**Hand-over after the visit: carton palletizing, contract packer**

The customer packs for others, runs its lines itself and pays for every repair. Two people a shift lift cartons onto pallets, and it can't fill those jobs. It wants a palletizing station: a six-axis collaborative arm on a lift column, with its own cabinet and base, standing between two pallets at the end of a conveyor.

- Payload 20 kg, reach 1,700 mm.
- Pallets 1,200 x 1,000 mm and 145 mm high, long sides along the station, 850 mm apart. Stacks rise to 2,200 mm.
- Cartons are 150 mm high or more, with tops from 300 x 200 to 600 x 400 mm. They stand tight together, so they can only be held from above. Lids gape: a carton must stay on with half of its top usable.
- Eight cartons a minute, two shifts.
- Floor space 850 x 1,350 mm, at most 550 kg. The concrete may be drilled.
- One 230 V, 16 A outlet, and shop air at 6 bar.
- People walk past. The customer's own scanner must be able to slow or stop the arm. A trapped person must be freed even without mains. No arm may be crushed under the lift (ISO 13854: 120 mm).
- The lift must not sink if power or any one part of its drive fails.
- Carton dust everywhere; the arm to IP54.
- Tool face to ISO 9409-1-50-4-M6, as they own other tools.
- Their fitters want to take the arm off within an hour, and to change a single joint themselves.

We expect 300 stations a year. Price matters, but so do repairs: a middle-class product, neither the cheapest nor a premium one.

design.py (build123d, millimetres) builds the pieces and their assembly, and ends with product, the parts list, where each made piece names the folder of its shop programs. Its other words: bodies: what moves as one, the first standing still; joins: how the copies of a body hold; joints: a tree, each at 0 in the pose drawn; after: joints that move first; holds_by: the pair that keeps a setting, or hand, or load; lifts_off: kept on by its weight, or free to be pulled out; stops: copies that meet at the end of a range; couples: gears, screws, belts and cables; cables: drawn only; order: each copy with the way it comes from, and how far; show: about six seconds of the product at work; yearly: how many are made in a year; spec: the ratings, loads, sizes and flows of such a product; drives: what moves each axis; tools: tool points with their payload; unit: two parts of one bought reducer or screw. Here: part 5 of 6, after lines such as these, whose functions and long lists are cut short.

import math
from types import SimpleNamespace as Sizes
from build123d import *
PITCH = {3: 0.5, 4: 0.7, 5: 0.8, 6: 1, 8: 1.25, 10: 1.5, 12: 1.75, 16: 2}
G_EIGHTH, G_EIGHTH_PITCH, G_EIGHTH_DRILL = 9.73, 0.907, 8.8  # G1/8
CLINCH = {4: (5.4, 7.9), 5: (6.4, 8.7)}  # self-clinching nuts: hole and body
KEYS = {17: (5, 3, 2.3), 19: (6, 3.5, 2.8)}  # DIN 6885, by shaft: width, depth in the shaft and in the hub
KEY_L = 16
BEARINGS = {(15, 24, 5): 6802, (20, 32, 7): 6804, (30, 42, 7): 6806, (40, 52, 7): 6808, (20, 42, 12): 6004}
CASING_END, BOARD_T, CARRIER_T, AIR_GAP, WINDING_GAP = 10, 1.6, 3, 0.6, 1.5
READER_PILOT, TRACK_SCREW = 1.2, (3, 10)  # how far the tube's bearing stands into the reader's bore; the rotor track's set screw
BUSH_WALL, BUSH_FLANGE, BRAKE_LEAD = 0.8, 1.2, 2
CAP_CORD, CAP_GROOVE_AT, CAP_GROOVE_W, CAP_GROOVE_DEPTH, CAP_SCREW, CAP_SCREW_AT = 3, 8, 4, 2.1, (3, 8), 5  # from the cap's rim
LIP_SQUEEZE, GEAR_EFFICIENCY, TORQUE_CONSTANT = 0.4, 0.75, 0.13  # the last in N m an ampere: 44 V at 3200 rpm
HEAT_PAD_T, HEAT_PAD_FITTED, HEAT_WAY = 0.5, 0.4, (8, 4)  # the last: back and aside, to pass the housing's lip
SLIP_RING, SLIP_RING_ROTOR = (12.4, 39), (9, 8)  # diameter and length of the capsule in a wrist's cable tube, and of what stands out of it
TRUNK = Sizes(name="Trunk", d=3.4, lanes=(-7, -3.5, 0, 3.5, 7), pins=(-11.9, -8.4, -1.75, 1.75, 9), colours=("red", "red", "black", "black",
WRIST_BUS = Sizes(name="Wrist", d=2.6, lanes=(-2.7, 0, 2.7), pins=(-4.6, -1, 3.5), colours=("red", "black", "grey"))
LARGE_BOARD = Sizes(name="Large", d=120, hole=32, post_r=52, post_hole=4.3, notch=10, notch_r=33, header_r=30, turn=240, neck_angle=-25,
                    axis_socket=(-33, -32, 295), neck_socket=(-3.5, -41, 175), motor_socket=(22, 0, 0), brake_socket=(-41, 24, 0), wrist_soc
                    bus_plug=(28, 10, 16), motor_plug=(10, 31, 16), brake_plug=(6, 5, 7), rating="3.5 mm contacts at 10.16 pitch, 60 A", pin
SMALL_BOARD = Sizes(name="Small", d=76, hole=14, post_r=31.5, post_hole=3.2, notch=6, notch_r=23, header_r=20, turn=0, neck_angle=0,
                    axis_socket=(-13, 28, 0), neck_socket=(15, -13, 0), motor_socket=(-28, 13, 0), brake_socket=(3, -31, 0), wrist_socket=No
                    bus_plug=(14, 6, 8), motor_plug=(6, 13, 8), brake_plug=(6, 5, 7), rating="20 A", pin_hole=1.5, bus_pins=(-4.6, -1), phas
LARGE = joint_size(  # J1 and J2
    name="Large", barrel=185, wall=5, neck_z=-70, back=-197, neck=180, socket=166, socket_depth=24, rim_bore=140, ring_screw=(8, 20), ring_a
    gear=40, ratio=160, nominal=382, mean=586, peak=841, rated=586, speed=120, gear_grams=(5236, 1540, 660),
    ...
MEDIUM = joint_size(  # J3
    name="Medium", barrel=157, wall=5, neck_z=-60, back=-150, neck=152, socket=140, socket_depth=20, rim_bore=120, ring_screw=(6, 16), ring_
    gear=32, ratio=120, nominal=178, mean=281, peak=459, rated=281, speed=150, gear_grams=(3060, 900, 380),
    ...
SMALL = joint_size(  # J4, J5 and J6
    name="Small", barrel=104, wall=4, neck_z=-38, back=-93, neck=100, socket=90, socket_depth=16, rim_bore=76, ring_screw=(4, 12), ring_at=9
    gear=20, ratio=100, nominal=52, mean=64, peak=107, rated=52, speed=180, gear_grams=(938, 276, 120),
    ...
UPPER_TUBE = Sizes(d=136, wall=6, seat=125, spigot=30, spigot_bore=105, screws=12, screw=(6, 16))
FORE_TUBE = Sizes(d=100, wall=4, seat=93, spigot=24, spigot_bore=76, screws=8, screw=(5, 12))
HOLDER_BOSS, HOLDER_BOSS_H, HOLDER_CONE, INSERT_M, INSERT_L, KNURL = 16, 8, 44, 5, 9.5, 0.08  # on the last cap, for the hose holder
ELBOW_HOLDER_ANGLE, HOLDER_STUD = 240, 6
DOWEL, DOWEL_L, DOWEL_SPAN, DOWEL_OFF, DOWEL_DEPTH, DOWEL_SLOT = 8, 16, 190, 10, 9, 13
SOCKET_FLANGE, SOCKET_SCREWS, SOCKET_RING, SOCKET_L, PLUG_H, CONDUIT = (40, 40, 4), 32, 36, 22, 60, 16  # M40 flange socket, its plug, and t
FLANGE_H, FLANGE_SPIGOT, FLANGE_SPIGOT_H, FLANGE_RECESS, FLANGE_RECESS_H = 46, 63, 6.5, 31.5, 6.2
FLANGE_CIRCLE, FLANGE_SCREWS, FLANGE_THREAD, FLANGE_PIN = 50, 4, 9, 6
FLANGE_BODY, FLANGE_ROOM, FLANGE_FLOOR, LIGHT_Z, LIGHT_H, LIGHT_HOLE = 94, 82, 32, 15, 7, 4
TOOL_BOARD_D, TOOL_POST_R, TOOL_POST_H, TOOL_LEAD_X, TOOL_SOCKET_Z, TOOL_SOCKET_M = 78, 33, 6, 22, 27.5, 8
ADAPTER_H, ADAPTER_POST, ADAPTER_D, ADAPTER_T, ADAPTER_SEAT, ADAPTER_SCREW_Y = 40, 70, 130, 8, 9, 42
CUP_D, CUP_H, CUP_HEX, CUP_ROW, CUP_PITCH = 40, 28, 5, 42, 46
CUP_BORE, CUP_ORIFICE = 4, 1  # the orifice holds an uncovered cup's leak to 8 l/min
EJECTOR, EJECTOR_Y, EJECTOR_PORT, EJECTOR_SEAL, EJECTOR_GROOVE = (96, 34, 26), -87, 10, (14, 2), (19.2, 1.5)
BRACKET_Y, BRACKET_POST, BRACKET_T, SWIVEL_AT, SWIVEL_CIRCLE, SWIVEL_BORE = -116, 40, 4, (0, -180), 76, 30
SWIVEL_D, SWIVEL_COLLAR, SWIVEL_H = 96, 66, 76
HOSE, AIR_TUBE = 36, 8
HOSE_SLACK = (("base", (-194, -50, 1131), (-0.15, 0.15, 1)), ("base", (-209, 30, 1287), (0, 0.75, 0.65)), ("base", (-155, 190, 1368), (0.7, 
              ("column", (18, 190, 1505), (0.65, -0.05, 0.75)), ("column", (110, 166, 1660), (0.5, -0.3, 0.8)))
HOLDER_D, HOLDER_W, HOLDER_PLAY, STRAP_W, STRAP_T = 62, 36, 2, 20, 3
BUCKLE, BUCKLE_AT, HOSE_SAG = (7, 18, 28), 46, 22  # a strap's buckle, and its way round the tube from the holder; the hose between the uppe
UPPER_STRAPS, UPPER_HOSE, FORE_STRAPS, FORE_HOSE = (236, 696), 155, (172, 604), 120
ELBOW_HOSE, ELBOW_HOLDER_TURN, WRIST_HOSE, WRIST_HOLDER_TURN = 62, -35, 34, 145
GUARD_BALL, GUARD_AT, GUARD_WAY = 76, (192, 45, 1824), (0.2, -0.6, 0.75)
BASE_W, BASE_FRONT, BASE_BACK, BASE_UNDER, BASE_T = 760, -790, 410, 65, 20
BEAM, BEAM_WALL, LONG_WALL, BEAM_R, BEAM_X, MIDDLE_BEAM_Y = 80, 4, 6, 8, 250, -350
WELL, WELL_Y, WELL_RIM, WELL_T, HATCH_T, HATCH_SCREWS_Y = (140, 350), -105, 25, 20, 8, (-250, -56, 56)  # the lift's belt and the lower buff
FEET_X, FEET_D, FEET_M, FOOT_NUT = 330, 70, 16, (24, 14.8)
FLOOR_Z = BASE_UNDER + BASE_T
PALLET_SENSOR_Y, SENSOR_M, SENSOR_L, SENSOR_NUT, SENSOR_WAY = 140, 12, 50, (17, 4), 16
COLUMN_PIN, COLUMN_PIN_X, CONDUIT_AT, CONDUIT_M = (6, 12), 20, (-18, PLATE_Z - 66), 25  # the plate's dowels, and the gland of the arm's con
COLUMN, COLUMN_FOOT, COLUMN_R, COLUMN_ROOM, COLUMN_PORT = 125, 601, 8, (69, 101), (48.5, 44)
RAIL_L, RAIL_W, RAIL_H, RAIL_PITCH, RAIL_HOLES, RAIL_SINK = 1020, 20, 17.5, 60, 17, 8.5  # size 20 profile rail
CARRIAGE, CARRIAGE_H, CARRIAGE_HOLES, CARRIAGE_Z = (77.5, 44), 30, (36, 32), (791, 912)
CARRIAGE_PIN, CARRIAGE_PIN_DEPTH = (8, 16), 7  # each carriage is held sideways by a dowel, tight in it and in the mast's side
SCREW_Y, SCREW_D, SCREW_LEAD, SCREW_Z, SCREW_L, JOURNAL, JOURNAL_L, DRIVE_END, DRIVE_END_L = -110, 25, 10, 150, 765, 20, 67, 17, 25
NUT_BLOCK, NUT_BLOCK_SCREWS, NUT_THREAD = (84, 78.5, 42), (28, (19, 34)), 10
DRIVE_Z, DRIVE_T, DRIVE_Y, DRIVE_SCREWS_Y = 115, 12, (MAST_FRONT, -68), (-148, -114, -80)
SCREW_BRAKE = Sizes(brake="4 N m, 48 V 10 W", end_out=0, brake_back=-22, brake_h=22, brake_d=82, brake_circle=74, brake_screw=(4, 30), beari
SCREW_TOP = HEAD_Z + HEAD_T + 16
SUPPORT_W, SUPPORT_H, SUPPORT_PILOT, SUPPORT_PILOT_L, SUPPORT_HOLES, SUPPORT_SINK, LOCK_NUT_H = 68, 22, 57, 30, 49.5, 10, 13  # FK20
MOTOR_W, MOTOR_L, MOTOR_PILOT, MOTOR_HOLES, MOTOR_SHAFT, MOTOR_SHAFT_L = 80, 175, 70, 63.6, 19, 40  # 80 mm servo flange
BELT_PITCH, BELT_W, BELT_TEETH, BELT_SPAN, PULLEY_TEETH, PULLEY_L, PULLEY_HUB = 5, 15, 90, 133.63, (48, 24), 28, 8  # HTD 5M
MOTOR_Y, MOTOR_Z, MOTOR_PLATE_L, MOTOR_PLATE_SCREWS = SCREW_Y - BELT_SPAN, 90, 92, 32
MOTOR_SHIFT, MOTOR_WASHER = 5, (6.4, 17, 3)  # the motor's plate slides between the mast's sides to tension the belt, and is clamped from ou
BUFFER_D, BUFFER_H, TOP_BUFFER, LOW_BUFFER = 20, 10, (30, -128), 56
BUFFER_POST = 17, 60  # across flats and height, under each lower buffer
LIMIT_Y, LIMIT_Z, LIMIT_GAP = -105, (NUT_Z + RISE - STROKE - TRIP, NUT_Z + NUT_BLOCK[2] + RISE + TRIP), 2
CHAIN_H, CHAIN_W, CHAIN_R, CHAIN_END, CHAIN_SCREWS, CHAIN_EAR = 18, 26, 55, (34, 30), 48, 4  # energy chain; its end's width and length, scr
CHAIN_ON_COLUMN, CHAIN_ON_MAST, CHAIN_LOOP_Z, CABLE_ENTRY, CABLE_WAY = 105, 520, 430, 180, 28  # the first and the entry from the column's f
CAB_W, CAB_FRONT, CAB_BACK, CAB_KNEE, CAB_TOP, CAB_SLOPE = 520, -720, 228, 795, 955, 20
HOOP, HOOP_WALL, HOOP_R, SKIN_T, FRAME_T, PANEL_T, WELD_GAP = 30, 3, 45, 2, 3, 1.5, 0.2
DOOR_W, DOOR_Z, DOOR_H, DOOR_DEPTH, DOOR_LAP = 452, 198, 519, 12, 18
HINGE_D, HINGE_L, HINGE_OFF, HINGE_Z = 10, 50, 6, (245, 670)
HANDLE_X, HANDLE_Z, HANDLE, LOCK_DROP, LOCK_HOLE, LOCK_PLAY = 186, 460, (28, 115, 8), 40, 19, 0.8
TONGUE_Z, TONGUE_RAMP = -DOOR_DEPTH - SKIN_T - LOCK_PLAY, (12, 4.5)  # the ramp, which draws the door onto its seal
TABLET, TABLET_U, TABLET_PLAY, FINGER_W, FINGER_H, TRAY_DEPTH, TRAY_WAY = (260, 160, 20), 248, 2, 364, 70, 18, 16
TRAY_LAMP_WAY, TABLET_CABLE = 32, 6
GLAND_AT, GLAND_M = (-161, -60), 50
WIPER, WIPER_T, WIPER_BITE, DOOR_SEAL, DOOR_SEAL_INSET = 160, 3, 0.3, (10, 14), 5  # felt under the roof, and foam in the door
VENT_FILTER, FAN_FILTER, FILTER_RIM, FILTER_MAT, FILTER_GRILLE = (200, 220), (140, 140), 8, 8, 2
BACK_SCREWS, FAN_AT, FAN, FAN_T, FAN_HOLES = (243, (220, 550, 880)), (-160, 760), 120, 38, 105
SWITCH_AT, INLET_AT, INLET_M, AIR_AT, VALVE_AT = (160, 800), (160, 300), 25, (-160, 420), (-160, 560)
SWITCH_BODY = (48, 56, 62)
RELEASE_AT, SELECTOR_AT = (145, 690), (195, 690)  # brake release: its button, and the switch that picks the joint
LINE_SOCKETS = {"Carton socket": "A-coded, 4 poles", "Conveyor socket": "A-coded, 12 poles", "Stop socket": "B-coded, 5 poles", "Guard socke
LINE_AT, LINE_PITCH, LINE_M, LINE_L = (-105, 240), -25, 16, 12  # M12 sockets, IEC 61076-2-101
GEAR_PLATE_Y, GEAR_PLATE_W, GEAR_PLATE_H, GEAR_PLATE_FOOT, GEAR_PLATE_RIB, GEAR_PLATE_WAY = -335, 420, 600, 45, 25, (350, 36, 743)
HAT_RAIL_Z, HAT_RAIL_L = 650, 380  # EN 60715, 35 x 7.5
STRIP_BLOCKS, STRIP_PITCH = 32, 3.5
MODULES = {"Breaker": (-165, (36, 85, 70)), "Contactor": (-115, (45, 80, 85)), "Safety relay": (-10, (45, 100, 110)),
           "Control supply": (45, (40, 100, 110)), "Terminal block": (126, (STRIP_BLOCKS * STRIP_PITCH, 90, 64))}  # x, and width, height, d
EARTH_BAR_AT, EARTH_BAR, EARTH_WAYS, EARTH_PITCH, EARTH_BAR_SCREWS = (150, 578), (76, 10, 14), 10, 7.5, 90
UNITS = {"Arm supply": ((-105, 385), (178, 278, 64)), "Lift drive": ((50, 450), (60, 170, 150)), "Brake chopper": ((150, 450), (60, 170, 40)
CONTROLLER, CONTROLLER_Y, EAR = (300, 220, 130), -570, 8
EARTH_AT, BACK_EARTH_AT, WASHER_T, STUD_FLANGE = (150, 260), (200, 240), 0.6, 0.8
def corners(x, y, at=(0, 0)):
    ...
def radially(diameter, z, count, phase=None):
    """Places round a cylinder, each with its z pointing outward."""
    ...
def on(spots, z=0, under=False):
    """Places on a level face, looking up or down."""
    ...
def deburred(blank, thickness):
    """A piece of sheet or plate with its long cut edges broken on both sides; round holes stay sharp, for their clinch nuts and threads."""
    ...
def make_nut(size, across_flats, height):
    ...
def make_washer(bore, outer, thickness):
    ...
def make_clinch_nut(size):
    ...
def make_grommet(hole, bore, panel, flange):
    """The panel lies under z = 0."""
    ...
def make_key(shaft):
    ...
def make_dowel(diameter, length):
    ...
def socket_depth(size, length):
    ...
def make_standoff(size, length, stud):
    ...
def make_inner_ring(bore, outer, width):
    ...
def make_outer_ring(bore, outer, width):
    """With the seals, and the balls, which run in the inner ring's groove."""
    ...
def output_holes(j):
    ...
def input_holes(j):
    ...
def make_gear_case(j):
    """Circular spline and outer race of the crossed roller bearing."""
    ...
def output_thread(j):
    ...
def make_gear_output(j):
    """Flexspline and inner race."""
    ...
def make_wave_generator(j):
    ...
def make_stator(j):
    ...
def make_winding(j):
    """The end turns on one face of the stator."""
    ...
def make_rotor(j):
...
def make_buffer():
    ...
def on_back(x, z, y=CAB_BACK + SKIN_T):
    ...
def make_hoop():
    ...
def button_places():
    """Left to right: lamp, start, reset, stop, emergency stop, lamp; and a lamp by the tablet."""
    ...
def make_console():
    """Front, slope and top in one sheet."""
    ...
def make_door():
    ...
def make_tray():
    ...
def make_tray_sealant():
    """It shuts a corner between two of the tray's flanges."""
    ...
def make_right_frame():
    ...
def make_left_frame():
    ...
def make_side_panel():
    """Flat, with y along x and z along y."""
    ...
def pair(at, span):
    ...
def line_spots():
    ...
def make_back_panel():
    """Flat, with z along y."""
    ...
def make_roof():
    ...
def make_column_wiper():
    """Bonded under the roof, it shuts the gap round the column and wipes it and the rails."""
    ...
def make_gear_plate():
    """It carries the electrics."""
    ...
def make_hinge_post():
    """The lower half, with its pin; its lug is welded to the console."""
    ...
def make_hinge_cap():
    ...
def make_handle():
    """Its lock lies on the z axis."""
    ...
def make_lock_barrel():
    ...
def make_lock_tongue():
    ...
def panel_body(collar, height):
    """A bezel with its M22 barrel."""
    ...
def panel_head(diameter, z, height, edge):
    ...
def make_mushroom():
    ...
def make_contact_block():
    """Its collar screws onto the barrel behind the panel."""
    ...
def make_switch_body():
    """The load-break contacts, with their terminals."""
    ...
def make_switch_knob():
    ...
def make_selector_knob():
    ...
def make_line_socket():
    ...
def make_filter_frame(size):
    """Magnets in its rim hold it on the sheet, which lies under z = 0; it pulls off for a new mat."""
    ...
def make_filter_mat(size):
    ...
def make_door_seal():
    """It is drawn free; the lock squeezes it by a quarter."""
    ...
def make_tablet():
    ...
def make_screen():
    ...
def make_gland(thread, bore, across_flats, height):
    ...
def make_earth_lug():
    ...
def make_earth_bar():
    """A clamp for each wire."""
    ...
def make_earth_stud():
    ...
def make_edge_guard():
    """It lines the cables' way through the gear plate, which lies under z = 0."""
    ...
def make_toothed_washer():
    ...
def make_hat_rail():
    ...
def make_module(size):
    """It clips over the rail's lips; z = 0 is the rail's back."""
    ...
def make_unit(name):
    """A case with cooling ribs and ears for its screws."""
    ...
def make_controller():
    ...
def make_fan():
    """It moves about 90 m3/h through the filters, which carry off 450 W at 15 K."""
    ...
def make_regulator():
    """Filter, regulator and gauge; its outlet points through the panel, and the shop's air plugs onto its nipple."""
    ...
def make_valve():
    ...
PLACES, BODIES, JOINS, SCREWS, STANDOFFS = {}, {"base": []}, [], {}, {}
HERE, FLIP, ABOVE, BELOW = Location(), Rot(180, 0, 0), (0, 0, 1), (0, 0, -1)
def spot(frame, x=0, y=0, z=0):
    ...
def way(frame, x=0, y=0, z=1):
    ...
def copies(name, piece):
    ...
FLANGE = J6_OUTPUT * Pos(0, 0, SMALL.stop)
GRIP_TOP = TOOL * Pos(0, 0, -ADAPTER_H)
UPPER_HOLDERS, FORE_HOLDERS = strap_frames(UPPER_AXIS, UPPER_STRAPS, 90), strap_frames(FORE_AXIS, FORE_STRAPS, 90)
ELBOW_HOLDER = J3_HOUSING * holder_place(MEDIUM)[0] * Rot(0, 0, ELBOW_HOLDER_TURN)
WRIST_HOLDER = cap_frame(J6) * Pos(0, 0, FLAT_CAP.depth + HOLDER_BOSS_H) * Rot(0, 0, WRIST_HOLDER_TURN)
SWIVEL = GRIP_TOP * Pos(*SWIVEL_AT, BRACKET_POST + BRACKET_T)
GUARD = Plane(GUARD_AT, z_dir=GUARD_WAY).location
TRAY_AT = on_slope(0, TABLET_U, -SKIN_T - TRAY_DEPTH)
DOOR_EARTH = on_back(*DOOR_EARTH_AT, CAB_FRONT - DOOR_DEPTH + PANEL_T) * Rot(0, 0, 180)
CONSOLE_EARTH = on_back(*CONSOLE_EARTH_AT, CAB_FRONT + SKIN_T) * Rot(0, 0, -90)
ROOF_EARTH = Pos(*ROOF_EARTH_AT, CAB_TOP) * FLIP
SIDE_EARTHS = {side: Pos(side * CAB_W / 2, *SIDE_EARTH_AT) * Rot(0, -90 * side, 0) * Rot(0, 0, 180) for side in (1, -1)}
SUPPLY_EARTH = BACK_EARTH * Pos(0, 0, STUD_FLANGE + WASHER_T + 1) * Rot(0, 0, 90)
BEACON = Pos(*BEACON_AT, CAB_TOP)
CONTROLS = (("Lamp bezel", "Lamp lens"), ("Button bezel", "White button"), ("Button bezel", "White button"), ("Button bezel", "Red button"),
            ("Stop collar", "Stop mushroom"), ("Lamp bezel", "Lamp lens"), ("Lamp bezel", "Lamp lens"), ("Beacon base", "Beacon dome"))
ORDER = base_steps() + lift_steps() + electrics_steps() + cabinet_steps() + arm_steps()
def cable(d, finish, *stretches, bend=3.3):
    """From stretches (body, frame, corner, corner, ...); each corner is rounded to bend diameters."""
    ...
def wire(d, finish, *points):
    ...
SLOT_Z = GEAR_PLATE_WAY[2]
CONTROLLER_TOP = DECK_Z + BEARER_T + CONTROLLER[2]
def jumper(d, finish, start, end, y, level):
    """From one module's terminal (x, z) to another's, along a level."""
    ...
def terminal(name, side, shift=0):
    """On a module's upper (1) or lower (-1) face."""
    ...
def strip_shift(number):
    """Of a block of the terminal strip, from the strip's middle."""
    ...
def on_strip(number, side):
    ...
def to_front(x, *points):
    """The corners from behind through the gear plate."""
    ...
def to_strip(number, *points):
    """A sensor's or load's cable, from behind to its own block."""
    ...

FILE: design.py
def from_line(number, x):
    """The corners from a socket in the back panel, past the mast and up behind the gear plate."""
    (start, z), level = line_spots()[number], 600 + 7 * number
    return [(start, CAB_BACK + SKIN_T - LINE_L, z), (start, -268, z), (start, -268, level), (x, -268, level)]


def line_cable(number, finish, x, y, z):
    """To a unit's top."""
    return wire(5, finish, *to_front(x, *from_line(number, x)), (x, y, SLOT_Z - 8), (x, y, z))


def control_lead(place, name, shift):
    x, size = MODULES[name]
    return wire(4, "black rubber", spot(place, z=-SKIN_T - 48), spot(place, z=-SKIN_T - 75), (x + shift, -470, HAT_RAIL_Z + 70), (x + shift, -470, HAT_RAIL_Z), (x + shift, GEAR_PLATE_Y - size[2] - 4, HAT_RAIL_Z))


def to_earth_bar(number):
    """The last two corners of a wire to its clamp."""
    x = EARTH_BAR_AT[0] + EARTH_PITCH * (number - (EARTH_WAYS + 1) / 2)
    return [(x, -430, EARTH_BAR_AT[1]), (x, GEAR_PLATE_Y - EARTH_BAR[2] + 1, EARTH_BAR_AT[1])]


def earth_wire(stud, body, number, *points):
    """From a stud's lug, with slack for taking its cover off."""
    return cable(4, EARTH, (body, stud, (0, 17, 4), (0, 45, 4), (0, 45, 45)), ("base", HERE, *points, *to_earth_bar(number)))


def motor_cable(d, side):
    x, top = UNITS["Lift drive"][0][0] + 8 * side, UNITS["Lift drive"][0][1] + UNITS["Lift drive"][1][1] / 2
    return wire(d, "orange rubber", (x, -474, top), (x, -474, SLOT_Z), (x, MOTOR_Y, SLOT_Z), (6 * side, MOTOR_Y, 600), (6 * side, MOTOR_Y, MOTOR_Z + DRIVE_T + MOTOR_L + 14))


BREAKER_X, SWITCH_Y, SENSOR_END, LIMIT_END = MODULES["Breaker"][0], CAB_BACK - SWITCH_BODY[2], BEAM_X + BEAM / 2 + SENSOR_NUT[1] - SENSOR_L, NUT_BLOCK[0] / 2 + LIMIT_GAP + SENSOR_L
CONTROLLER_BACK, EARTH = CONTROLLER_Y + CONTROLLER[1] / 2, "green rubber"
CABINET_CABLES = [
    wire(10, "black rubber", *[(INLET_AT[0], y, INLET_AT[1]) for y in (CAB_BACK + 28, CAB_BACK, 125)], (SWITCH_AT[0], 125, SWITCH_AT[1]), (SWITCH_AT[0], SWITCH_Y, SWITCH_AT[1])),
    wire(8, "black rubber", (SWITCH_AT[0], SWITCH_Y + 9, SWITCH_AT[1] + SWITCH_BODY[1] / 2), (SWITCH_AT[0], SWITCH_Y + 9, 860), (SWITCH_AT[0], -260, 860), (BREAKER_X, -260, 860), (BREAKER_X, -260, SLOT_Z),
         (BREAKER_X, -365, SLOT_Z), (BREAKER_X, -365, terminal("Breaker", 1)[1])),
    jumper(5, "black rubber", terminal("Breaker", -1), terminal("Contactor", -1), -360, 585), jumper(4, "black rubber", terminal("Breaker", -1), terminal("Control supply", -1), -378, 570),
    jumper(5, "black rubber", terminal("Contactor", 1), terminal("Contactor", 1, 50), -370, 712), jumper(5, "black rubber", terminal("Contactor", -1, 40), (-150, 524), -360, 560),
    jumper(5, "black rubber", terminal("Contactor", -1, 60), (35, 535), -392, 556), jumper(3, "blue rubber", terminal("Safety relay", 1), terminal("Contactor", 1, 50), -388, 720),
    jumper(3, "blue rubber", terminal("Safety relay", 1), terminal("Contactor", 1), -398, 730), jumper(4, "blue rubber", terminal("Control supply", 1), on_strip(1, 1), -372, 718),

    jumper(4, "blue rubber", on_strip(1, -1), terminal("Safety relay", -1), -352, 584),
    jumper(4, "yellow rubber", terminal("Safety relay", -1, 12), (65, 535), -410, 575),  # both channels of the lift drive's safe torque off, and its brake output
    wire(7, "yellow rubber", *[(-22, y, z) for y, z in ((-415, terminal("Safety relay", -1)[1]), (-415, 565), (-530, 565), (-530, CONTROLLER_TOP))]),  # 48 V to its contacts, and the gate and brake lines back
    wire(4, "yellow rubber", *[(0, y, z) for y, z in ((SCREW_Y - SCREW_BRAKE.brake_d / 2, SCREW_TOP), (-200, SCREW_TOP), (-200, SLOT_Z + 8), (-370, SLOT_Z + 8), (-370, terminal("Safety relay", 1)[1]))]),  # the screw's brake
    wire(16, "red rubber", (-105, GEAR_PLATE_Y - UNITS["Arm supply"][1][2], 280), (-105, CONTROLLER_BACK, 280)),
    wire(6, "red rubber", (135, CONTROLLER_BACK, 280), (135, -420, 280), (135, -420, 400), (135, GEAR_PLATE_Y - UNITS["Brake chopper"][1][2], 400)),
    wire(8, "blue rubber", *[(on_strip(5, -1)[0], y, z) for y, z in ((-372, on_strip(5, -1)[1]), (-372, 570), (-520, 570), (-520, CONTROLLER_TOP))]),  # 24 V, and all inputs and outputs
    wire(4, "blue rubber", *[(on_strip(2, -1)[0], -372, z) for z in (on_strip(2, -1)[1], UNITS["Lift drive"][0][1] + UNITS["Lift drive"][1][1] / 2)]),  # the limit switches, to the lift drive
    wire(6, "blue rubber", *[(on_strip(8, -1)[0], -356, z) for z in (on_strip(8, -1)[1], UNITS["Battery"][0][1] + UNITS["Battery"][1][1] / 2)]),  # 24 V in, and buffered out
    wire(6, "grey rubber", (50, -520, CONTROLLER_TOP), (50, -520, 400), (50, GEAR_PLATE_Y - UNITS["Lift drive"][1][2], 400)), motor_cable(8, 1), motor_cable(6, -1),
    wire(TABLET_CABLE, "black rubber", spot(TRAY_AT, z=PANEL_T + 3), spot(TRAY_AT, z=-50), (0, -560, 700), (0, -670, 520), (0, -560, 400), (0, -560, CONTROLLER_TOP)),
    wire(4, EARTH, (EARTH_AT[0], GEAR_PLATE_Y - 3, EARTH_AT[1] + 17), (EARTH_AT[0], GEAR_PLATE_Y - 3, 315), (196, -350, 335), (196, -430, 530), *to_earth_bar(10)),
    wire(4, EARTH, *to_front(169, *[(BACK_EARTH_AT[0], y, z) for y, z in ((CAB_BACK - 4, BACK_EARTH_AT[1] + 17), (CAB_BACK - 4, 340), (-262, 340), (-262, 690))]), (169, -430, SLOT_Z - 8), *to_earth_bar(8)),
    cable(4, EARTH, ("base", SUPPLY_EARTH, (0, 17, 3), (0, 40, 3), (0, 40, 36)), ("base", HERE, (INLET_AT[0], CAB_BACK - 38, INLET_AT[1] - 2), (INLET_AT[0], CAB_BACK - 10, INLET_AT[1] - 2))),  # the supply cable's earth core
    earth_wire(DOOR_EARTH, "door", 1, (-130, -640, 380), (-170, -600, 520), (-100, -560, 600), (110, -500, 600)), earth_wire(CONSOLE_EARTH, "base", 3, (-60, -600, 690), (130, -520, 620)),
    earth_wire(SIDE_EARTHS[-1], "base", 2, (-232, -60, 420), (-232, -470, 420), (-100, -545, 590), (122, -510, 590)), earth_wire(SIDE_EARTHS[1], "base", 7, (232, -60, 420), (232, -420, 420), (200, -490, 560)),
    earth_wire(ROOF_EARTH, "base", 6, (232, -20, 800), (232, -420, 700), (170, -490, 600)),
    *[control_lead(place, *(("Safety relay", 0) if head == "Stop mushroom" else ("Terminal block", strip_shift(4 + 2 * k)))) for k, (place, (_, head)) in enumerate(zip(button_places(), CONTROLS))],
    to_strip(3, (FAN_AT[0], CAB_BACK - 13, FAN_AT[1] - FAN / 2), (FAN_AT[0], CAB_BACK - 13, 670), (FAN_AT[0], -300, 670), (on_strip(3, 1)[0], -300, 670)),
    to_strip(7, *[(VALVE_AT[0] + 51, y, z) for y, z in ((CAB_BACK - 17, VALVE_AT[1] + 14), (CAB_BACK - 17, 650), (-310, 650))], (on_strip(7, 1)[0], -310, 650)),
    *[to_strip(number, *from_line(k, on_strip(number, 1)[0])) for k, number in enumerate((11, 9))],  # carton sensor and conveyor
    line_cable(2, "yellow rubber", -24, -362, terminal("Safety relay", 1)[1]), line_cable(3, "yellow rubber", -60, -540, CONTROLLER_TOP), line_cable(4, "grey rubber", -80, -540, CONTROLLER_TOP),
    *[to_strip(number, *[(side * x, y, FLOOR_Z + BEAM / 2) for x, y in ((SENSOR_END, PALLET_SENSOR_Y), (176, PALLET_SENSOR_Y), (176, -280))], (side * 176, -280 + 4 * side, 660),
               (on_strip(number, 1)[0], -280 + 4 * side, 700)) for side, number in ((1, 17), (-1, 13))],
    *[to_strip(number, (LIMIT_END, LIMIT_Y, z), (on_strip(number, 1)[0], LIMIT_Y, z)) for z, number in zip(LIMIT_Z, (19, 21))],
    *[to_strip(number, spot(on_back(*at), z=-SKIN_T - 48), (at[0], y, at[1])) for at, y, number in ((RELEASE_AT, -150, 23), (SELECTOR_AT, -180, 25))],
    to_strip(27, spot(BEACON, z=-SKIN_T - 48), spot(BEACON, z=-130))]


def through(body, frame, heading, *runs):
    """The hose's marks along a fitting's bore."""
    return [[body, spot(frame, *(run * h for h in heading)), way(frame, *heading)] for run in runs]


GRIP_RING = (-HOLDER_W / 2, HOLDER_W / 2)
HOSE_MARKS = [
    *through("base", Pos(*GLAND_AT, CAB_TOP), ABOVE, -10, 25), *[[body, list(place), way(HERE, *heading)] for body, place, heading in HOSE_SLACK],
    *through("shoulder", GUARD, ABOVE, -GUARD_BALL / 2, GUARD_BALL / 2), *through("upper arm", UPPER_HOLDERS[0] * Pos(UPPER_HOSE, 0, 0), ABOVE, *GRIP_RING),
    *through("upper arm", UPPER_HOLDERS[0] * Pos(UPPER_HOSE - HOSE_SAG, 0, (UPPER_STRAPS[1] - UPPER_STRAPS[0]) / 2), ABOVE, 0), *through("upper arm", UPPER_HOLDERS[1] * Pos(UPPER_HOSE, 0, 0), ABOVE, *GRIP_RING),
    *through("upper arm", ELBOW_HOLDER * Pos(0, 0, ELBOW_HOSE), (0, -1, 0), 0), *[mark for f in FORE_HOLDERS for mark in through("forearm", f * Pos(FORE_HOSE, 0, 0), ABOVE, *GRIP_RING)],
    *through("wrist 2", WRIST_HOLDER * Pos(0, 0, WRIST_HOSE), (0, 1, 0), 0), *through("tool", SWIVEL, BELOW, -SWIVEL_H, 35 - SWIVEL_H)]


def air_tube(side):
    """Suction or release: from the valve through the hose to the ejector."""
    x, shift = VALVE_AT[0] + 25 * side, 6 * side
    start = wire(AIR_TUBE, "black plastic", (x, CAB_BACK - 28, VALVE_AT[1]), (x, GLAND_AT[1], VALVE_AT[1]), (GLAND_AT[0] + shift, GLAND_AT[1], 800), (GLAND_AT[0] + shift, GLAND_AT[1], CAB_TOP - 40))
    inside = [[body, spot(Pos(Vector(place) + Vector(0, 1, 0).cross(Vector(heading)).normalized() * shift)), heading] for body, place, heading in HOSE_MARKS[:-1]]
    end = cable(AIR_TUBE, "black plastic", ("tool", GRIP_TOP, (-shift, SWIVEL_AT[1], BRACKET_POST + 30), (-shift, SWIVEL_AT[1], 10), (-shift, EJECTOR_Y - 5, 10)))
    return {**start, "through": start["through"] + inside + end["through"]}


HOSES = [
    {"d": HOSE, "finish": "black plastic", "through": HOSE_MARKS},  # it is corrugated, and slides in its holders as the arm moves; drawn smooth and fast in them
    wire(AIR_TUBE, "blue plastic", (AIR_AT[0], CAB_BACK - 12, AIR_AT[1]), (AIR_AT[0], 160, AIR_AT[1]), (VALVE_AT[0], 160, VALVE_AT[1]), (VALVE_AT[0], CAB_BACK - 28, VALVE_AT[1])),
    air_tube(1), air_tube(-1),
    cable(4, "black rubber", ("tool", FLANGE, (FLANGE_BODY / 2 + 16, 0, TOOL_SOCKET_Z), (80, 0, TOOL_SOCKET_Z), (80, -EJECTOR_Y, TOOL_SOCKET_Z), (20, -EJECTOR_Y, TOOL_SOCKET_Z),
                              (20, -EJECTOR_Y, FLANGE_H + ADAPTER_H - EJECTOR[2]))),
    *[cable(1.2, f"{colour} rubber", ("tool", FLANGE, (FLANGE_ROOM / 2, -y / 2, TOOL_SOCKET_Z + 2.5), (x, -y, TOOL_SOCKET_Z + 2.5), (x, -y, FLANGE_FLOOR - TOOL_POST_H)), bend=3.1)
      for (x, y), colour in zip(tool_lead_pads(), ("brown", "blue", "black", "white"))]]


# ================================================================ the list of pieces
STEEL, SHEET, ALLOY, CASTING, PROFILE = "mild steel S235", "steel DC01", "aluminium 6061-T6", "aluminium A356", "aluminium 6063-T6"
WHITE, BLACK, GREY, BLUE = "white paint", "black paint", "#c4c8cc paint", "#1f45c8 paint"


def made(material, finish, *names):
    return {name: {"folder": name.lower().replace(" ", "_"), "material": material, "finish": finish} for name in names}


def bought(what, material, finish, grams, *threads):
    return {"bought": what, "material": material, "finish": finish, "grams": grams, **({"threads": [t for some in threads for t in some]} if threads else {})}


def threads(male, d, places, length, pitch=None):
    """Each runs from its place against that place's z."""
    return [{"male": male, "d": d, "pitch": pitch or PITCH[d], "from": spot(p), "to": spot(p, z=-length)} for p in places]


def grommet(hole, panel, grams):
    return {**bought(f"rubber grommet for a {hole} mm hole, {panel} mm panel", "rubber", "black rubber", grams), "flexible": True}


def joint_pieces(j):
    gear = f"strain wave reducer, high-torque hollow unit with crossed roller bearing, size {j.gear}, {j.ratio}:1, {j.nominal} N m nominal, {j.mean} mean, {j.peak} peak"
    motor = (f"frameless servo motor {j.stator} x {j.stack}, 48 V, {TORQUE_CONSTANT} N m/A, {j.motor} N m at {j.motor / TORQUE_CONSTANT:.0f} A, "
             f"{j.motor_peak:.1f} peak at {j.motor_peak / TORQUE_CONSTANT:.0f} A, {j.speed * j.ratio // 6} rpm")
    brake = f"spring-applied brake {j.brake}"
    encoder = f"dual absolute ring encoder {j.track_d[1]} mm, 20 bit, 5 V"
    own = {"gear case": bought(gear, "alloy steel 42CrMo4", "blackened steel", j.gear_grams[0]),
           "gear output": bought(gear, "alloy steel 42CrMo4", "steel", j.gear_grams[1], threads(False, j.output_screw[0], on(output_holes(j), j.output_z), output_thread(j))),
           "wave generator": bought(gear, "alloy steel 42CrMo4", "steel", j.gear_grams[2], threads(False, j.input_screw[0], on(input_holes(j), j.input_z, under=True), j.input_thread)),
           "stator": bought(motor, "electrical steel M270-35A", "dark grey paint", j.motor_grams[0]), "winding": bought(motor, "copper", "copper", j.motor_grams[1] / 2),
           "rotor": bought(motor, STEEL, "nickel", j.motor_grams[2]),
           "brake": bought(brake, STEEL, "zinc steel", j.brake_grams[0]), "brake disc": bought(brake, STEEL, "dark grey paint", j.brake_grams[1]),
           "rotor track": bought(encoder, ALLOY, "black paint", j.track_d[1] // 2, threads(False, TRACK_SCREW[0], track_screw(j, j.track_d[1]), (j.track_d[1] - j.flats) / 2)),
           "output track": bought(encoder, ALLOY, "black paint", j.track_d[0] // 4),
           "encoder reader": bought(encoder, "FR4", "green plastic", j.track_d[1] // 5),
           "lip seal": bought(f"axial lip seal {j.seal_d} x {j.seal_h}", "rubber NBR", "light grey rubber", j.seal_d // 12),
           "tube bush": bought(f"flanged cable bush {j.tube[1]} mm", "PA6", "black plastic", j.tube[1] / 25),
           "lead grommet": grommet(j.bush, CARRIER_T, 0.2),
           "cap seal": {"bought": f"ORING {j.groove_d}x{CAP_CORD}"}}
    if j.rack_post:
        own |= {"core grip": bought(f"slit cable insert {j.tube[1]} mm for {len(j.bus.lanes)} cores of {j.bus.d} mm", "rubber NBR", "black rubber", round(j.tube[1] ** 2 / 90)),
                "heat putty": bought("thermal gap filler, 3.5 W/mK", "silicone", "light grey rubber", j.bay // 55), "heat bridge": made(ALLOY, "aluminium", f"{j.name} heat bridge")[f"{j.name} heat bridge"]}
    return {**{f"{j.name} {piece}": entry for piece, entry in own.items()}, **made(ALLOY, "aluminium", f"{j.name} motor casing", f"{j.name} encoder carrier"),
            **made("aluminium 7075-T6", "aluminium", f"{j.name} output flange"), **made("steel C45", "steel", f"{j.name} rotor shaft"), **made(ALLOY, "aluminium", f"{j.name} cable tube")}


def control(what, bezel, head, finishes, grams):
    return {bezel: bought(what, "PA6", finishes[0], grams, threads(True, 22, [HERE], 16, 1)), **{name: bought(what, "PC", finish, 3) for name, finish in zip(head, finishes[1:])}}


def gland(name, thread, clamps):
    return {name: bought(f"cable gland M{thread}x1.5 for {clamps} mm", "PA6", "black plastic", thread, threads(True, thread, [HERE], 12, 1.5))}


def hose_strap(name, t):
    what = f"conduit holder NW 29 with hook-and-loop strap for {t.d} mm"
    return {f"{name} strap": bought(what, "fabric", "black fabric", t.d // 8), f"{name} hose holder": bought(what, "PA6", "black plastic", 95)}


RAIL, BALL_SCREW, SUPPORT = f"profile rail guide size 20 x {RAIL_L} with two square carriages, each with an {CARRIAGE_PIN[0]} H7 locating hole", f"ball screw {SCREW_D} x {SCREW_LEAD} with flanged nut", "fixed bearing unit FK20"
SERVO, CUP = "servo motor 80 mm, 230 V 750 W, 2.39 N m, 7.2 peak, 3000 rpm, with brake and absolute encoder", f"bellows suction cup {CUP_D} mm with G1/8 fitting and {CUP_ORIFICE} mm flow restrictor"
BRAKE, CONNECTOR = f"spring-applied brake {SCREW_BRAKE.brake}", "keyed hybrid flange socket M40, 2 poles 70 A and 4 poles 3 A"
CAPSULE = f"capsule slip ring {SLIP_RING[0]} mm, 24 circuits of 2 A"
ISOLATOR = "load-break main switch with lockable rotary handle, 22 mm, 2 poles, 230 V 25 A"
LOCK, HINGE, PENDANT = "swing handle with quarter-turn lock", f"weld-on lift-off hinge {HINGE_L} mm", "teach tablet 10 inch, 24 V 12 W"
PIECES = {
    **made(STEEL, GREY, "Base plate", "Cross beam", "Right beam", "Left beam", "Middle beam", "Bearer", "Well frame"),
    **made(STEEL, "zinc steel", "Right mast side", "Left mast side", "Mast angle", "Drive plate", "Motor plate", "Hatch"), **made("galvanised steel DX51D", "zinc steel", "Gear plate"),
    **made(SHEET, "steel", "Carriage shim"), **made("acetal (POM)", "white plastic", "Wire rack"), **made("felt", "grey fabric", "Column wiper"),
    **made(ALLOY, "aluminium", "Mast back", "Head plate", "Nut block", "Top plate", "Tool flange", "Gripper adapter"), **made("aluminium 5052-H32", BLACK, "Hose bracket"),
    **made(PROFILE, WHITE, "Column"), **made(PROFILE, "aluminium", "Gripper body", "Rail wedge"), **made(ALLOY, BLUE, "Gripper cover"), **made("rubber NBR", "black rubber", "Gripper gasket"),
    **made(STEEL, BLACK, "Hoop"), **made(SHEET, BLACK, "Console", "Tray", "Right frame", "Left frame"), **made(SHEET, WHITE, "Door", "Side panel", "Back panel", "Roof"),
    **made(ALLOY, WHITE, "Foot", "Upper arm tube", "Forearm tube"), **made("acrylic", "#1f4029 plastic", "Light ring"),
    **made(CASTING, WHITE, "Base housing", "Shoulder housing", "Elbow housing", "Elbow", "First wrist housing", "Wrist housing"),
    "Base cap": {"folder": "large_cap", "material": "ABS", "finish": "white plastic"}, "Shoulder cap": {"folder": "large_cap", "material": "ABS", "finish": "black plastic"},
    **made("ABS", "black plastic", "Elbow cap", "Wrist cap", "Flat cap"), **made("FR4", "green plastic", "Large drive board", "Small drive board", "Tool board"),
    **joint_pieces(LARGE), **joint_pieces(MEDIUM), **joint_pieces(SMALL), **SCREWS,
    **{f"Bearing {number} {side} ring": {"bought": f"BEARING {number}"} for number in BEARINGS.values() for side in ("inner", "outer")},
    **{name: bought(f"hexagon standoff M{size} x {length}, male and female", "brass C360", "brass", round(size * size * length / 60, 1), threads(True, size, [HERE], stud),
                    threads(False, size, [Pos(0, 0, length)], socket_depth(size, length))) for name, (size, length, stud) in STANDOFFS.items()},
    **{f"{b.name} {kind} plug": bought(f"keyed {kind} connector, {poles} poles, {b.rating}", "PA6", "yellow plastic", b.d // 12) for b in (LARGE_BOARD, SMALL_BOARD)
       for kind, poles in (("bus", "2 + 4"), ("motor", 3))},
    **{f"{bus.name} clip": bought(f"P-clip for flat cable {ribbon_width(bus):.0f} x {bus.d}", "PA6", "white plastic", round(ribbon_width(bus) / 30, 1)) for bus in (TRUNK, WRIST_BUS)},
    "Slip ring": bought(CAPSULE, "PC", "black plastic", 7), "Slip ring rotor": bought(CAPSULE, "PC", "black plastic", 3), "Slip ring grommet": grommet(SMALL_BOARD.hole, BOARD_T, 0.6),
    "Heat pad": bought(f"insulating thermal pad {HEAT_PAD_T} mm, 3 W/mK", "silicone", "light grey rubber", 2),
    "Brake plug": bought("keyed connector, 2 poles, 2 A", "PA6", "white plastic", 0.5),
    "Foot dowel": {"bought": f"ISO2338 {DOWEL}x{DOWEL_L}"}, "Tool dowel": {"bought": f"ISO2338 {FLANGE_PIN}x12"}, "Foot nut": {"bought": f"ISO4032 M{FEET_M}"},
    "Tool socket": bought("panel socket M8, 8 poles, with plug", "brass C360", "nickel", 9, threads(True, TOOL_SOCKET_M, [HERE], (FLANGE_BODY - FLANGE_ROOM) / 2, 1)),
    "Cup fitting": bought(CUP, ALLOY, "aluminium", 5, threads(True, G_EIGHTH, [Pos(0, 0, 7.5)], 7.5, G_EIGHTH_PITCH)), "Suction cup": bought(CUP, "rubber NBR", "black rubber", 9),
    "Ejector": bought("multistage vacuum ejector with non-return valve, normally open suction valve and vacuum switch, 24 V, 6 bar, 180 l/min", ALLOY, "aluminium", 190),
    "Bracket post": bought(f"hexagon spacer M6 to M5 x {BRACKET_POST}", STEEL, "blackened steel", 28, threads(True, 6, [HERE], 8), threads(False, 5, [Pos(0, 0, BRACKET_POST)], 12)),
    "Hose swivel": bought("ball swivel end fitting for conduit NW 29", "PA6", "black plastic", 260,
                          threads(False, 5, on([(x - SWIVEL_AT[0], y - SWIVEL_AT[1]) for x, y in swivel_holes()], under=True), 10)),
    **hose_strap("Upper arm", UPPER_TUBE), **hose_strap("Forearm", FORE_TUBE),
    "Elbow hose holder": bought("conduit holder NW 29 on a stud M6", "PA6", "black plastic", 75, threads(True, HOLDER_STUD, [HERE], 7)),
    "Wrist hose holder": bought("conduit holder NW 29 on a stud M5", "PA6", "black plastic", 70, threads(True, INSERT_M, [HERE], 8)),
    "Cap insert": bought("knurled heat-set insert M5", "brass C360", "brass", 0.8, threads(False, INSERT_M, [HERE], INSERT_L)),
    "Guard ball": bought("split protector ball for conduit NW 29", "PA6", "black plastic", 90),
    "Levelling foot": bought(f"levelling foot {FEET_D} mm, M{FEET_M}", STEEL, "chrome", 950, threads(True, FEET_M, [Pos(0, 0, FLOOR_Z + 25)], FLOOR_Z - 19)),
    "Tube plug": bought(f"ribbed plug for square tube {BEAM} x {BEAM_WALL}", "LDPE", "light grey plastic", 35),
    "Sensor nut": bought("lock nut M12x1", "brass C360", "nickel", 4, threads(False, SENSOR_M, [FLIP], SENSOR_NUT[1], 1)),
    **gland("Sensor gland", SENSOR_WAY, 4), "Tray grommet": grommet(TRAY_WAY, PANEL_T, 1.6), "Lamp grommet": grommet(TRAY_LAMP_WAY, PANEL_T, 2),
    "Tray sealant": bought("silicone sealant", "silicone", "black rubber", 0.2), "Door seal": bought("self-adhesive foam strip {} x {}".format(*DOOR_SEAL), "foam", "black rubber", 20),
    **{f"{name} filter {part}": bought("dust filter {} x {} with magnet strip and G3 mat".format(*size), material, finish, size[0] * size[1] // area) for name, size in (("Vent", VENT_FILTER), ("Fan", FAN_FILTER))
       for part, material, finish, area in (("frame", "ABS", "black plastic", 350), ("mat", "foam", "white fabric", 6000))},
    **{name: bought(f"panel socket M12, {coding}, with cable", "brass C360", "nickel", 20, threads(True, LINE_M, [HERE], LINE_L, 1.5)) for name, coding in LINE_SOCKETS.items()},
    "Edge guard": {**bought(f"edge protection strip for {FRAME_T} mm sheet", "rubber", "black rubber", 12), "flexible": True},
    **{f"Clinch nut M{size}": {"bought": f"CLINCH M{size}"} for size in CLINCH},
    **{f"Wave spring {seat}": {**bought(f"wave spring for a {seat} mm bearing, 3 mm free, 50 N", "spring steel", "blackened steel", round(seat / 52, 1)), "flexible": True}
       for seat in sorted({sizes[1] for j in (LARGE, MEDIUM, SMALL) for sizes in (j.bearing, j.support)})},
    "Arm socket": bought(CONNECTOR, "zinc", "nickel", 160, threads(True, SOCKET_RING, [Pos(0, 0, 20)], 16, 1.5)),
    "Arm plug": bought("keyed hybrid plug M40, 2 poles 70 A and 4 poles 3 A", "zinc", "nickel", 190, threads(False, SOCKET_RING, [Pos(0, 0, 20)], 12, 1.5)),
    "Screw brake": bought(BRAKE, STEEL, "zinc steel", 600), "Screw brake disc": bought(BRAKE, STEEL, "dark grey paint", 70),
    "Rail cap": bought("bolt cap for a size 20 profile rail", "acetal (POM)", "light grey plastic", 0.2),
    **{f"{name} key": bought(f"parallel key DIN 6885 A {KEYS[d][0]} x {KEYS[d][0]} x {KEY_L}", "steel C45", "steel", round(KEYS[d][0] ** 2 / 8.5, 1)) for name, d in (("Screw", DRIVE_END), ("Motor", MOTOR_SHAFT))},
    "Motor washer": bought("thick washer DIN 7349 M6", STEEL, "zinc steel", 4.6), "Ejector seal": {"bought": "ORING {}x{}".format(*EJECTOR_SEAL)},
    "Earth stud": bought("weld stud M5 x 10, ISO 13918 PT", STEEL, "copper", 1.7, threads(True, 5, [Pos(0, 0, 10)], 10 - STUD_FLANGE)),
    "Pallet sensor": bought("photoelectric proximity sensor M12, 24 V", "brass C360", "nickel", 30, threads(True, SENSOR_M, [HERE], SENSOR_L, 1)),
    "Limit sensor": bought("inductive proximity switch M12, 24 V, 4 mm on all metals", "brass C360", "nickel", 30, threads(True, SENSOR_M, [HERE], SENSOR_L, 1)),
    "Buffer": bought(f"rubber buffer {BUFFER_D} x {BUFFER_H}, M6", "rubber NR", "black rubber", 11, threads(True, 6, [HERE], 12)),
    "Buffer post": bought("hexagon spacer {} x {}, M6 male and female".format(*BUFFER_POST), STEEL, "zinc steel", 117, threads(True, 6, [HERE], HATCH_T), threads(False, 6, [Pos(0, 0, BUFFER_POST[1])], 14)),
    "Rail": bought(RAIL, "bearing steel 100Cr6", "steel", 2250),
    "Carriage": bought(RAIL, "bearing steel 100Cr6", "steel", 300, threads(False, 5, [Pos(CARRIAGE_H, y, z) * Rot(0, 90, 0) for y, z in carriage_spots()], 7)),
    "Ball screw": bought(BALL_SCREW, "hardened shaft steel", "steel", 3030, threads(True, JOURNAL, [Pos(0, 0, LOCK_NUT_H + 2 - JOURNAL_L)], LOCK_NUT_H + 2, 1)),
    "Ball nut": bought(BALL_SCREW, "case-hardening steel 16MnCr5", "steel", 430),
    "Screw support": bought(SUPPORT, STEEL, "blackened steel", 1050), "Support sleeve": bought(SUPPORT, "bearing steel 100Cr6", "steel", 130),
    "Lock nut": bought("bearing lock nut M20x1", "steel C45", "blackened steel", 55, threads(False, JOURNAL, [FLIP], LOCK_NUT_H, 1)),
    "Servo motor": bought(SERVO, ALLOY, "black paint", 3100), "Servo shaft": bought(SERVO, "steel C45", "steel", 170),
    **{name: bought(f"timing pulley HTD 5M, {teeth} teeth, bore {bore} with keyway", ALLOY, "aluminium", grams,
                    threads(False, 5, radially(pulley_hub(teeth), -PULLEY_HUB / 2, 1, 0), (pulley_hub(teeth) - bore) / 2 - KEYS[bore][2]))
       for name, teeth, bore, grams in zip(("Screw pulley", "Motor pulley"), PULLEY_TEETH, (DRIVE_END, MOTOR_SHAFT), (240, 55))},
    "Belt": bought(f"timing belt HTD {BELT_TEETH * BELT_PITCH}-5M-{BELT_W}", "rubber CR", "black rubber", 27),
    "Chain end": bought(f"end bracket with strain relief for an energy chain {CHAIN_W} x {CHAIN_H}", "PA6-GF30", "black plastic", 22),
    "Column grommet": grommet(CABLE_WAY, (COLUMN - COLUMN_ROOM[1]) // 2, 4), **gland("Inlet gland", INLET_M, 10), **gland("Hose gland", GLAND_M, HOSE), **gland("Column gland", CONDUIT_M, CONDUIT),
    **{name: bought(f"gland lock nut M{d}x1.5", "PA6", "black plastic", d // 4, threads(False, d, [FLIP], 6, 1.5)) for name, d in (("Inlet gland nut", INLET_M), ("Hose gland nut", GLAND_M), ("Line socket nut", LINE_M))},
    "Hat rail": bought("top-hat rail 35 x 7.5, EN 60715", "galvanised steel DX51D", "zinc steel", 130), "Earth lug": bought("ring terminal M5, 2.5 mm2", "copper", "tin", 2),
    "Toothed washer": bought("toothed lock washer DIN 6798 A 5.3", "spring steel", "zinc steel", 0.2), "Earth nut": {"bought": "ISO4032 M5"},
    "Breaker": bought("circuit breaker, 2 poles, 230 V C16", "PA6", "light grey plastic", 230), "Contactor": bought("contactor, 3 poles, 18 A, coil 24 V", "PA6", "dark grey plastic", 480),
    "Safety relay": bought("safety relay, 2 channels, 24 V, with six delayed contacts for 48 V 2 A", "PA6", "yellow plastic", 340),
    "Control supply": bought("rail power supply 230 V to 24 V 10 A", ALLOY, "aluminium", 650), "Battery": bought("DC UPS 24 V 5 A with charger, fuse and 1.3 Ah lead battery", SHEET, "dark grey paint", 1900),
    "Terminal block": bought(f"terminal strip of {STRIP_BLOCKS} three-level blocks, {STRIP_PITCH} mm, {3 * STRIP_BLOCKS} ways, 17 A", "PA6", "grey plastic", 420),
    "Earth bar": bought(f"earth bar, {EARTH_WAYS} clamps of 6 mm2", "brass C360", "brass", 70),
    "Arm supply": bought("power supply 230 V to 48 V 62 A, 3000 W", ALLOY, "aluminium", 4000), "Lift drive": bought("servo drive 230 V 750 W with safe torque off", "PC-ABS", "dark grey plastic", 1300),
    "Brake chopper": bought("brake chopper 48 V with resistor, 300 W", ALLOY, "aluminium", 700),
    "Controller": bought("robot controller 24 V 60 W with a fused 48 V 60 A bus output, safety inputs, 16 inputs, 16 outputs and Ethernet", SHEET, "dark grey paint", 6500),
    "Fan": bought(f"fan {FAN} x {FAN_T} mm, 24 V 12 W", "PBT-GF30", "black plastic", 290, threads(False, 4, on(corners(FAN_HOLES / 2, FAN_HOLES / 2), under=True), 12)),
    "Air regulator": bought("filter regulator G1/4 with gauge, 10 bar", ALLOY, "light grey paint", 420, threads(False, 4, on(pair((0, 0), 64), under=True), 10)),

    "Air valve": bought("bistable double solenoid valve 2 x 3/2, G1/4, 24 V 2 W", ALLOY, "aluminium", 260, threads(False, 4, on(pair((0, 0), 64), under=True), 10)),
    **control("pilot lamp 22 mm, 24 V", "Lamp bezel", ["Lamp lens"], ("white plastic", "white plastic"), 10),
    **control("push button 22 mm, 24 V", "Button bezel", ["White button", "Red button"], ("chrome", "white plastic", "red plastic"), 18),
    **control("coding selector switch 22 mm, 7 positions, 24 V", "Selector bezel", ["Selector knob"], ("chrome", "black plastic"), 18),
    **control("emergency stop button 22 mm, 2 NC, 24 V", "Stop collar", ["Stop mushroom"], ("chrome", "red plastic"), 25),
    **control("dome beacon with buzzer 22 mm, 24 V 2 W", "Beacon base", ["Beacon dome"], ("black plastic", "#22d43c plastic"), 45),
    **control(ISOLATOR, "Switch plate", ["Switch knob"], ("yellow plastic", "red plastic"), 40),
    "Switch body": bought(ISOLATOR, "PA6-GF30 V0", "dark grey plastic", 160, threads(False, 22, [Pos(0, 0, -SKIN_T)], 15, 1)),
    "Contact block": bought("contact and lamp block with collar, 22 mm", "PA6", "dark grey plastic", 28, threads(False, 22, [Pos(0, 0, -SKIN_T)], 15, 1)),
    "Tablet": bought(PENDANT, "PC-ABS", "black plastic", 900), "Screen": bought(PENDANT, "glass", "#e8eaee plastic", 80),
    "Hinge post": bought(HINGE, STEEL, BLACK, 18), "Hinge cap": bought(HINGE, STEEL, WHITE, 12),
    "Door handle": bought(LOCK, "zinc", "chrome", 140, threads(True, LOCK_HOLE, [HERE], DOOR_DEPTH, 1)),
    "Handle nut": bought("nut M19x1", STEEL, "zinc steel", 6, threads(False, LOCK_HOLE, [FLIP], 4, 1)),
    "Lock barrel": bought(LOCK, "zinc", "chrome", 20, threads(False, 4, on([(0, 0)], TONGUE_Z - 3, under=True), 10)),
    "Lock tongue": bought("lock tongue 34 mm with a lead-in ramp", STEEL, "zinc steel", 20)}

if __name__ == "__main__":
    assembly = Compound(children=[
        *copies("Base plate", deburred(make_base_plate(), BASE_T)),  # Base plate
        *copies("Well frame", make_well_frame()),  # Well frame
        *copies("Cross beam", make_cross_beam()),  # Cross beam
        *copies("Right beam", make_right_beam()),  # Right beam
        *copies("Left beam", make_left_beam()),  # Left beam
        *copies("Middle beam", make_middle_beam()),  # Middle beam
        *copies("Bearer", make_bearer()),  # Bearer
        *copies("Levelling foot", make_levelling_foot()),  # Levelling foot
        *copies("Foot nut", make_nut(FEET_M, *FOOT_NUT)),  # Foot nut
        *copies("Tube plug", make_tube_plug()),  # Tube plug
        *copies("Sensor gland", make_gland(SENSOR_WAY, 4.2, 20, 18)),  # Sensor gland
        *copies("Hatch", deburred(make_hatch(), HATCH_T)),  # Hatch
        *copies("Pallet sensor", make_sensor()),  # Pallet sensor
        *copies("Sensor nut", make_nut(SENSOR_M, *SENSOR_NUT)),  # Sensor nut
        *copies("Buffer post", make_buffer_post()),  # Buffer post
        *copies("Buffer", make_buffer()),  # Buffer
        *copies("Drive plate", make_drive_plate()),  # Drive plate
        *copies("Screw support", make_support_housing()),  # Screw support
        *copies("Support sleeve", make_support_sleeve()),  # Support sleeve
        *copies("Servo motor", make_servo_motor()),  # Servo motor
        *copies("Servo shaft", make_servo_shaft()),  # Servo shaft
        *copies("Motor plate", make_motor_plate()),  # Motor plate
        *copies("Motor washer", make_washer(*MOTOR_WASHER)),  # Motor washer
        *copies("Column", make_column()),  # Column
        *copies("Rail", make_rail()),  # Rail
        *copies("Rail wedge", make_rail_wedge()),  # Rail wedge
        *copies("Carriage", make_carriage()),  # Carriage
        *copies("Rail cap", make_rail_cap()),  # Rail cap
        *copies("Column grommet", make_grommet(CABLE_WAY, CABLE_WAY - 3, (COLUMN - COLUMN_ROOM[1]) / 2, 2)),  # Column grommet
        *copies("Nut block", make_nut_block()),  # Nut block
        *copies("Ball nut", make_ball_nut()),  # Ball nut
        *copies("Ball screw", make_ball_screw()),  # Ball screw
        *copies("Lock nut", make_lock_nut()),  # Lock nut
        *copies("Screw key", make_key(DRIVE_END)),  # Screw key
        *copies("Screw pulley", make_pulley(PULLEY_TEETH[0], DRIVE_END)),  # Screw pulley
        *copies("Motor key", make_key(MOTOR_SHAFT)),  # Motor key
        *copies("Motor pulley", make_pulley(PULLEY_TEETH[1], MOTOR_SHAFT)),  # Motor pulley
        *copies("Belt", make_belt()),  # Belt
        *copies("Head plate", make_head_plate()),  # Head plate
        *copies("Bearing 6004 inner ring", make_inner_ring(20, 42, 12)),  # Bearing 6004 inner ring
        *copies("Bearing 6004 outer ring", make_outer_ring(20, 42, 12)),  # Bearing 6004 outer ring
        *copies("Right mast side", make_right_mast_side()),  # Right mast side
        *copies("Mast angle", make_mast_angle()),  # Mast angle
        *copies("Left mast side", make_left_mast_side()),  # Left mast side
        *copies("Carriage shim", make_carriage_shim()),  # Carriage shim
        *copies("Mast back", make_mast_back()),  # Mast back
        *copies("Chain end", make_chain_end()),  # Chain end
        *copies("Screw brake", make_brake(SCREW_BRAKE)),  # Screw brake
        *copies("Screw brake disc", make_brake_disc(SCREW_BRAKE)),  # Screw brake disc
        *copies("Limit sensor", make_sensor()),  # Limit sensor
        *copies("Gear plate", make_gear_plate()),  # Gear plate
        *copies("Clinch nut M5", make_clinch_nut(5)),  # Clinch nut M5
        *copies("Edge guard", make_edge_guard()),  # Edge guard
        *copies("Hat rail", make_hat_rail()),  # Hat rail
        *copies("Breaker", make_module(MODULES["Breaker"][1])),  # Breaker
        *copies("Contactor", make_module(MODULES["Contactor"][1])),  # Contactor
        *copies("Safety relay", make_module(MODULES["Safety relay"][1])),  # Safety relay
        *copies("Control supply", make_module(MODULES["Control supply"][1])),  # Control supply
        *copies("Terminal block", make_module(MODULES["Terminal block"][1])),  # Terminal block
        *copies("Arm supply", make_unit("Arm supply")),  # Arm supply
        *copies("Lift drive", make_unit("Lift drive")),  # Lift drive
        *copies("Brake chopper", make_unit("Brake chopper")),  # Brake chopper
        *copies("Battery", make_unit("Battery")),  # Battery
        *copies("Earth bar", make_earth_bar()),  # Earth bar
        *copies("Toothed washer", make_toothed_washer()),  # Toothed washer
        *copies("Earth lug", make_earth_lug()),  # Earth lug
        *copies("Controller", make_controller()),  # Controller
        *copies("Console", deburred(make_console(), SKIN_T)),  # Console
        *copies("Hoop", make_hoop()),  # Hoop
        *copies("Right frame", deburred(make_right_frame(), FRAME_T)),  # Right frame
        *copies("Left frame", deburred(make_left_frame(), FRAME_T)),  # Left frame
        *copies("Hinge post", make_hinge_post()),  # Hinge post
        *copies("Clinch nut M4", make_clinch_nut(4)),  # Clinch nut M4
        *copies("Earth stud", make_earth_stud()),  # Earth stud
        *copies("Earth nut", make_nut(5, 8, 4.7)),  # Earth nut
        *copies("Tray", make_tray()),  # Tray
        *copies("Tray grommet", make_grommet(TRAY_WAY, TABLET_CABLE, PANEL_T, 2)),  # Tray grommet
        *copies("Lamp grommet", make_grommet(TRAY_LAMP_WAY, 28.6, PANEL_T, 2)),  # Lamp grommet
        *copies("Tray sealant", make_tray_sealant()),  # Tray sealant
        *copies("Lamp bezel", panel_body(29, 2)),  # Lamp bezel
        *copies("Lamp lens", panel_head(24, 2, 2, 1)),  # Lamp lens
        *copies("Contact block", make_contact_block()),  # Contact block
        *copies("Button bezel", panel_body(29.5, 11)),  # Button bezel
        *copies("White button", panel_head(23, 11, 3, 1)),  # White button
        *copies("Red button", panel_head(23, 11, 3, 1)),  # Red button
        *copies("Stop collar", panel_body(29.5, 11)),  # Stop collar
        *copies("Stop mushroom", make_mushroom()),  # Stop mushroom
        *copies("Beacon base", panel_body(60, 30)),  # Beacon base
        *copies("Beacon dome", panel_head(56, 30, 17, 15)),  # Beacon dome
        *copies("Tablet", make_tablet()),  # Tablet
        *copies("Screen", make_screen()),  # Screen
        *copies("Door", make_door()),  # Door
        *copies("Door seal", make_door_seal()),  # Door seal
        *copies("Hinge cap", make_hinge_cap()),  # Hinge cap
        *copies("Door handle", make_handle()),  # Door handle
        *copies("Lock barrel", make_lock_barrel()),  # Lock barrel
        *copies("Handle nut", make_nut(LOCK_HOLE, 24, 4)),  # Handle nut
        *copies("Lock tongue", make_lock_tongue()),  # Lock tongue
        *copies("Back panel", deburred(make_back_panel(), SKIN_T)),  # Back panel
        *copies("Fan", make_fan()),  # Fan
        *copies("Air regulator", make_regulator()),  # Air regulator
        *copies("Air valve", make_valve()),  # Air valve
        *copies("Switch plate", panel_body(64, 4)),  # Switch plate
        *copies("Switch knob", make_switch_knob()),  # Switch knob
        *copies("Switch body", make_switch_body()),  # Switch body
        *copies("Inlet gland", make_gland(INLET_M, 10.2, 30, 26)),  # Inlet gland
        *copies("Inlet gland nut", make_nut(INLET_M, 32, 6)),  # Inlet gland nut
        *copies("Selector bezel", panel_body(29.5, 11)),  # Selector bezel
        *copies("Selector knob", make_selector_knob()),  # Selector knob
        *copies("Carton socket", make_line_socket()),  # Carton socket
        *copies("Conveyor socket", make_line_socket()),  # Conveyor socket
        *copies("Stop socket", make_line_socket()),  # Stop socket
        *copies("Guard socket", make_line_socket()),  # Guard socket
        *copies("Network socket", make_line_socket()),  # Network socket
        *copies("Line socket nut", make_nut(LINE_M, 20, 6)),  # Line socket nut
        *copies("Fan filter frame", make_filter_frame(FAN_FILTER)),  # Fan filter frame
        *copies("Fan filter mat", make_filter_mat(FAN_FILTER)),  # Fan filter mat
        *copies("Side panel", deburred(make_side_panel(), PANEL_T)),  # Side panel
        *copies("Vent filter frame", make_filter_frame(VENT_FILTER)),  # Vent filter frame
        *copies("Vent filter mat", make_filter_mat(VENT_FILTER)),  # Vent filter mat
        *copies("Roof", deburred(make_roof(), PANEL_T)),  # Roof
        *copies("Column wiper", make_column_wiper()),  # Column wiper
        *copies("Hose gland", make_gland(GLAND_M, HOSE + 0.4, 56, 16)),  # Hose gland
        *copies("Hose gland nut", make_nut(GLAND_M, 60, 6)),  # Hose gland nut
        *copies("Top plate", make_top_plate()),  # Top plate
        *copies("Arm socket", make_arm_socket()),  # Arm socket
        *copies("Arm plug", make_arm_plug()),  # Arm plug
        *copies("Column gland", make_gland(CONDUIT_M, CONDUIT + 0.2, 30, 20)),  # Column gland
        *copies("Foot dowel", make_dowel(DOWEL, DOWEL_L)),  # Foot dowel
        *copies("Foot", make_foot()),  # Foot
        *copies("Base housing", make_base_housing()),  # Base housing
        *copies("Large motor casing", make_large_motor_casing()),  # Large motor casing
        *copies("Large stator", make_stator(LARGE)),  # Large stator
        *copies("Large rotor shaft", make_large_rotor_shaft()),  # Large rotor shaft
        *copies("Large rotor", make_rotor(LARGE)),  # Large rotor
        *copies("Large winding", make_winding(LARGE)),  # Large winding
        *copies("Large wave generator", make_wave_generator(LARGE)),  # Large wave generator
        *copies("Large gear output", make_gear_output(LARGE)),  # Large gear output
        *copies("Large cable tube", make_large_cable_tube()),  # Large cable tube
        *copies("Large output flange", make_large_output_flange()),  # Large output flange
        *copies("Bearing 6808 inner ring", make_inner_ring(40, 52, 7)),  # Bearing 6808 inner ring
        *copies("Bearing 6808 outer ring", make_outer_ring(40, 52, 7)),  # Bearing 6808 outer ring
        *copies("Bearing 6806 inner ring", make_inner_ring(30, 42, 7)),  # Bearing 6806 inner ring
        *copies("Bearing 6806 outer ring", make_outer_ring(30, 42, 7)),  # Bearing 6806 outer ring
        *copies("Large encoder carrier", make_large_encoder_carrier()),  # Large encoder carrier
        *copies("Large drive board", make_large_drive_board()),  # Large drive board
        *copies("Large bus plug", make_plug(LARGE_BOARD.bus_plug)),  # Large bus plug
        *copies("Large motor plug", make_plug(LARGE_BOARD.motor_plug)),  # Large motor plug
        *copies("Brake plug", make_plug(LARGE_BOARD.brake_plug)),  # Brake plug
        *copies("Large tube bush", make_bush(LARGE.tube[1], 6)),  # Large tube bush
        *copies("Large core grip", make_core_grip(LARGE)),  # Large core grip
        *copies("Heat pad", make_heat_pad()),  # Heat pad
        *copies("Large heat bridge", make_large_heat_bridge()),  # Large heat bridge
        *copies("Large heat putty", make_heat_putty(LARGE)),  # Large heat putty
        *copies("Standoff M4x45 stud 8", make_standoff(4, 45, 8)),  # Standoff M4x45 stud 8
        *copies("Wire rack", make_wire_rack()),  # Wire rack
        *copies("Trunk clip", make_loop_clip(TRUNK)),  # Trunk clip
        *copies("Large lead grommet", make_grommet(LARGE.bush, LARGE.bush - 2 * BUSH_WALL, CARRIER_T, BUSH_FLANGE)),  # Large lead grommet
        *copies("Large gear case", make_gear_case(LARGE)),  # Large gear case
        *copies("Large lip seal", make_lip_seal(LARGE)),  # Large lip seal
        *copies("Large brake", make_brake(LARGE)),  # Large brake
        *copies("Large brake disc", make_brake_disc(LARGE)),  # Large brake disc
        *copies("Large rotor track", make_rotor_track(LARGE)),  # Large rotor track
        *copies("Large output track", make_output_track(LARGE)),  # Large output track
        *copies("Standoff M4x38 stud 8", make_standoff(4, 38, 8)),  # Standoff M4x38 stud 8
        *copies("Large encoder reader", make_reader(LARGE)),  # Large encoder reader
        *copies("Standoff M4x10 stud 10", make_standoff(4, 10, 10)),  # Standoff M4x10 stud 10
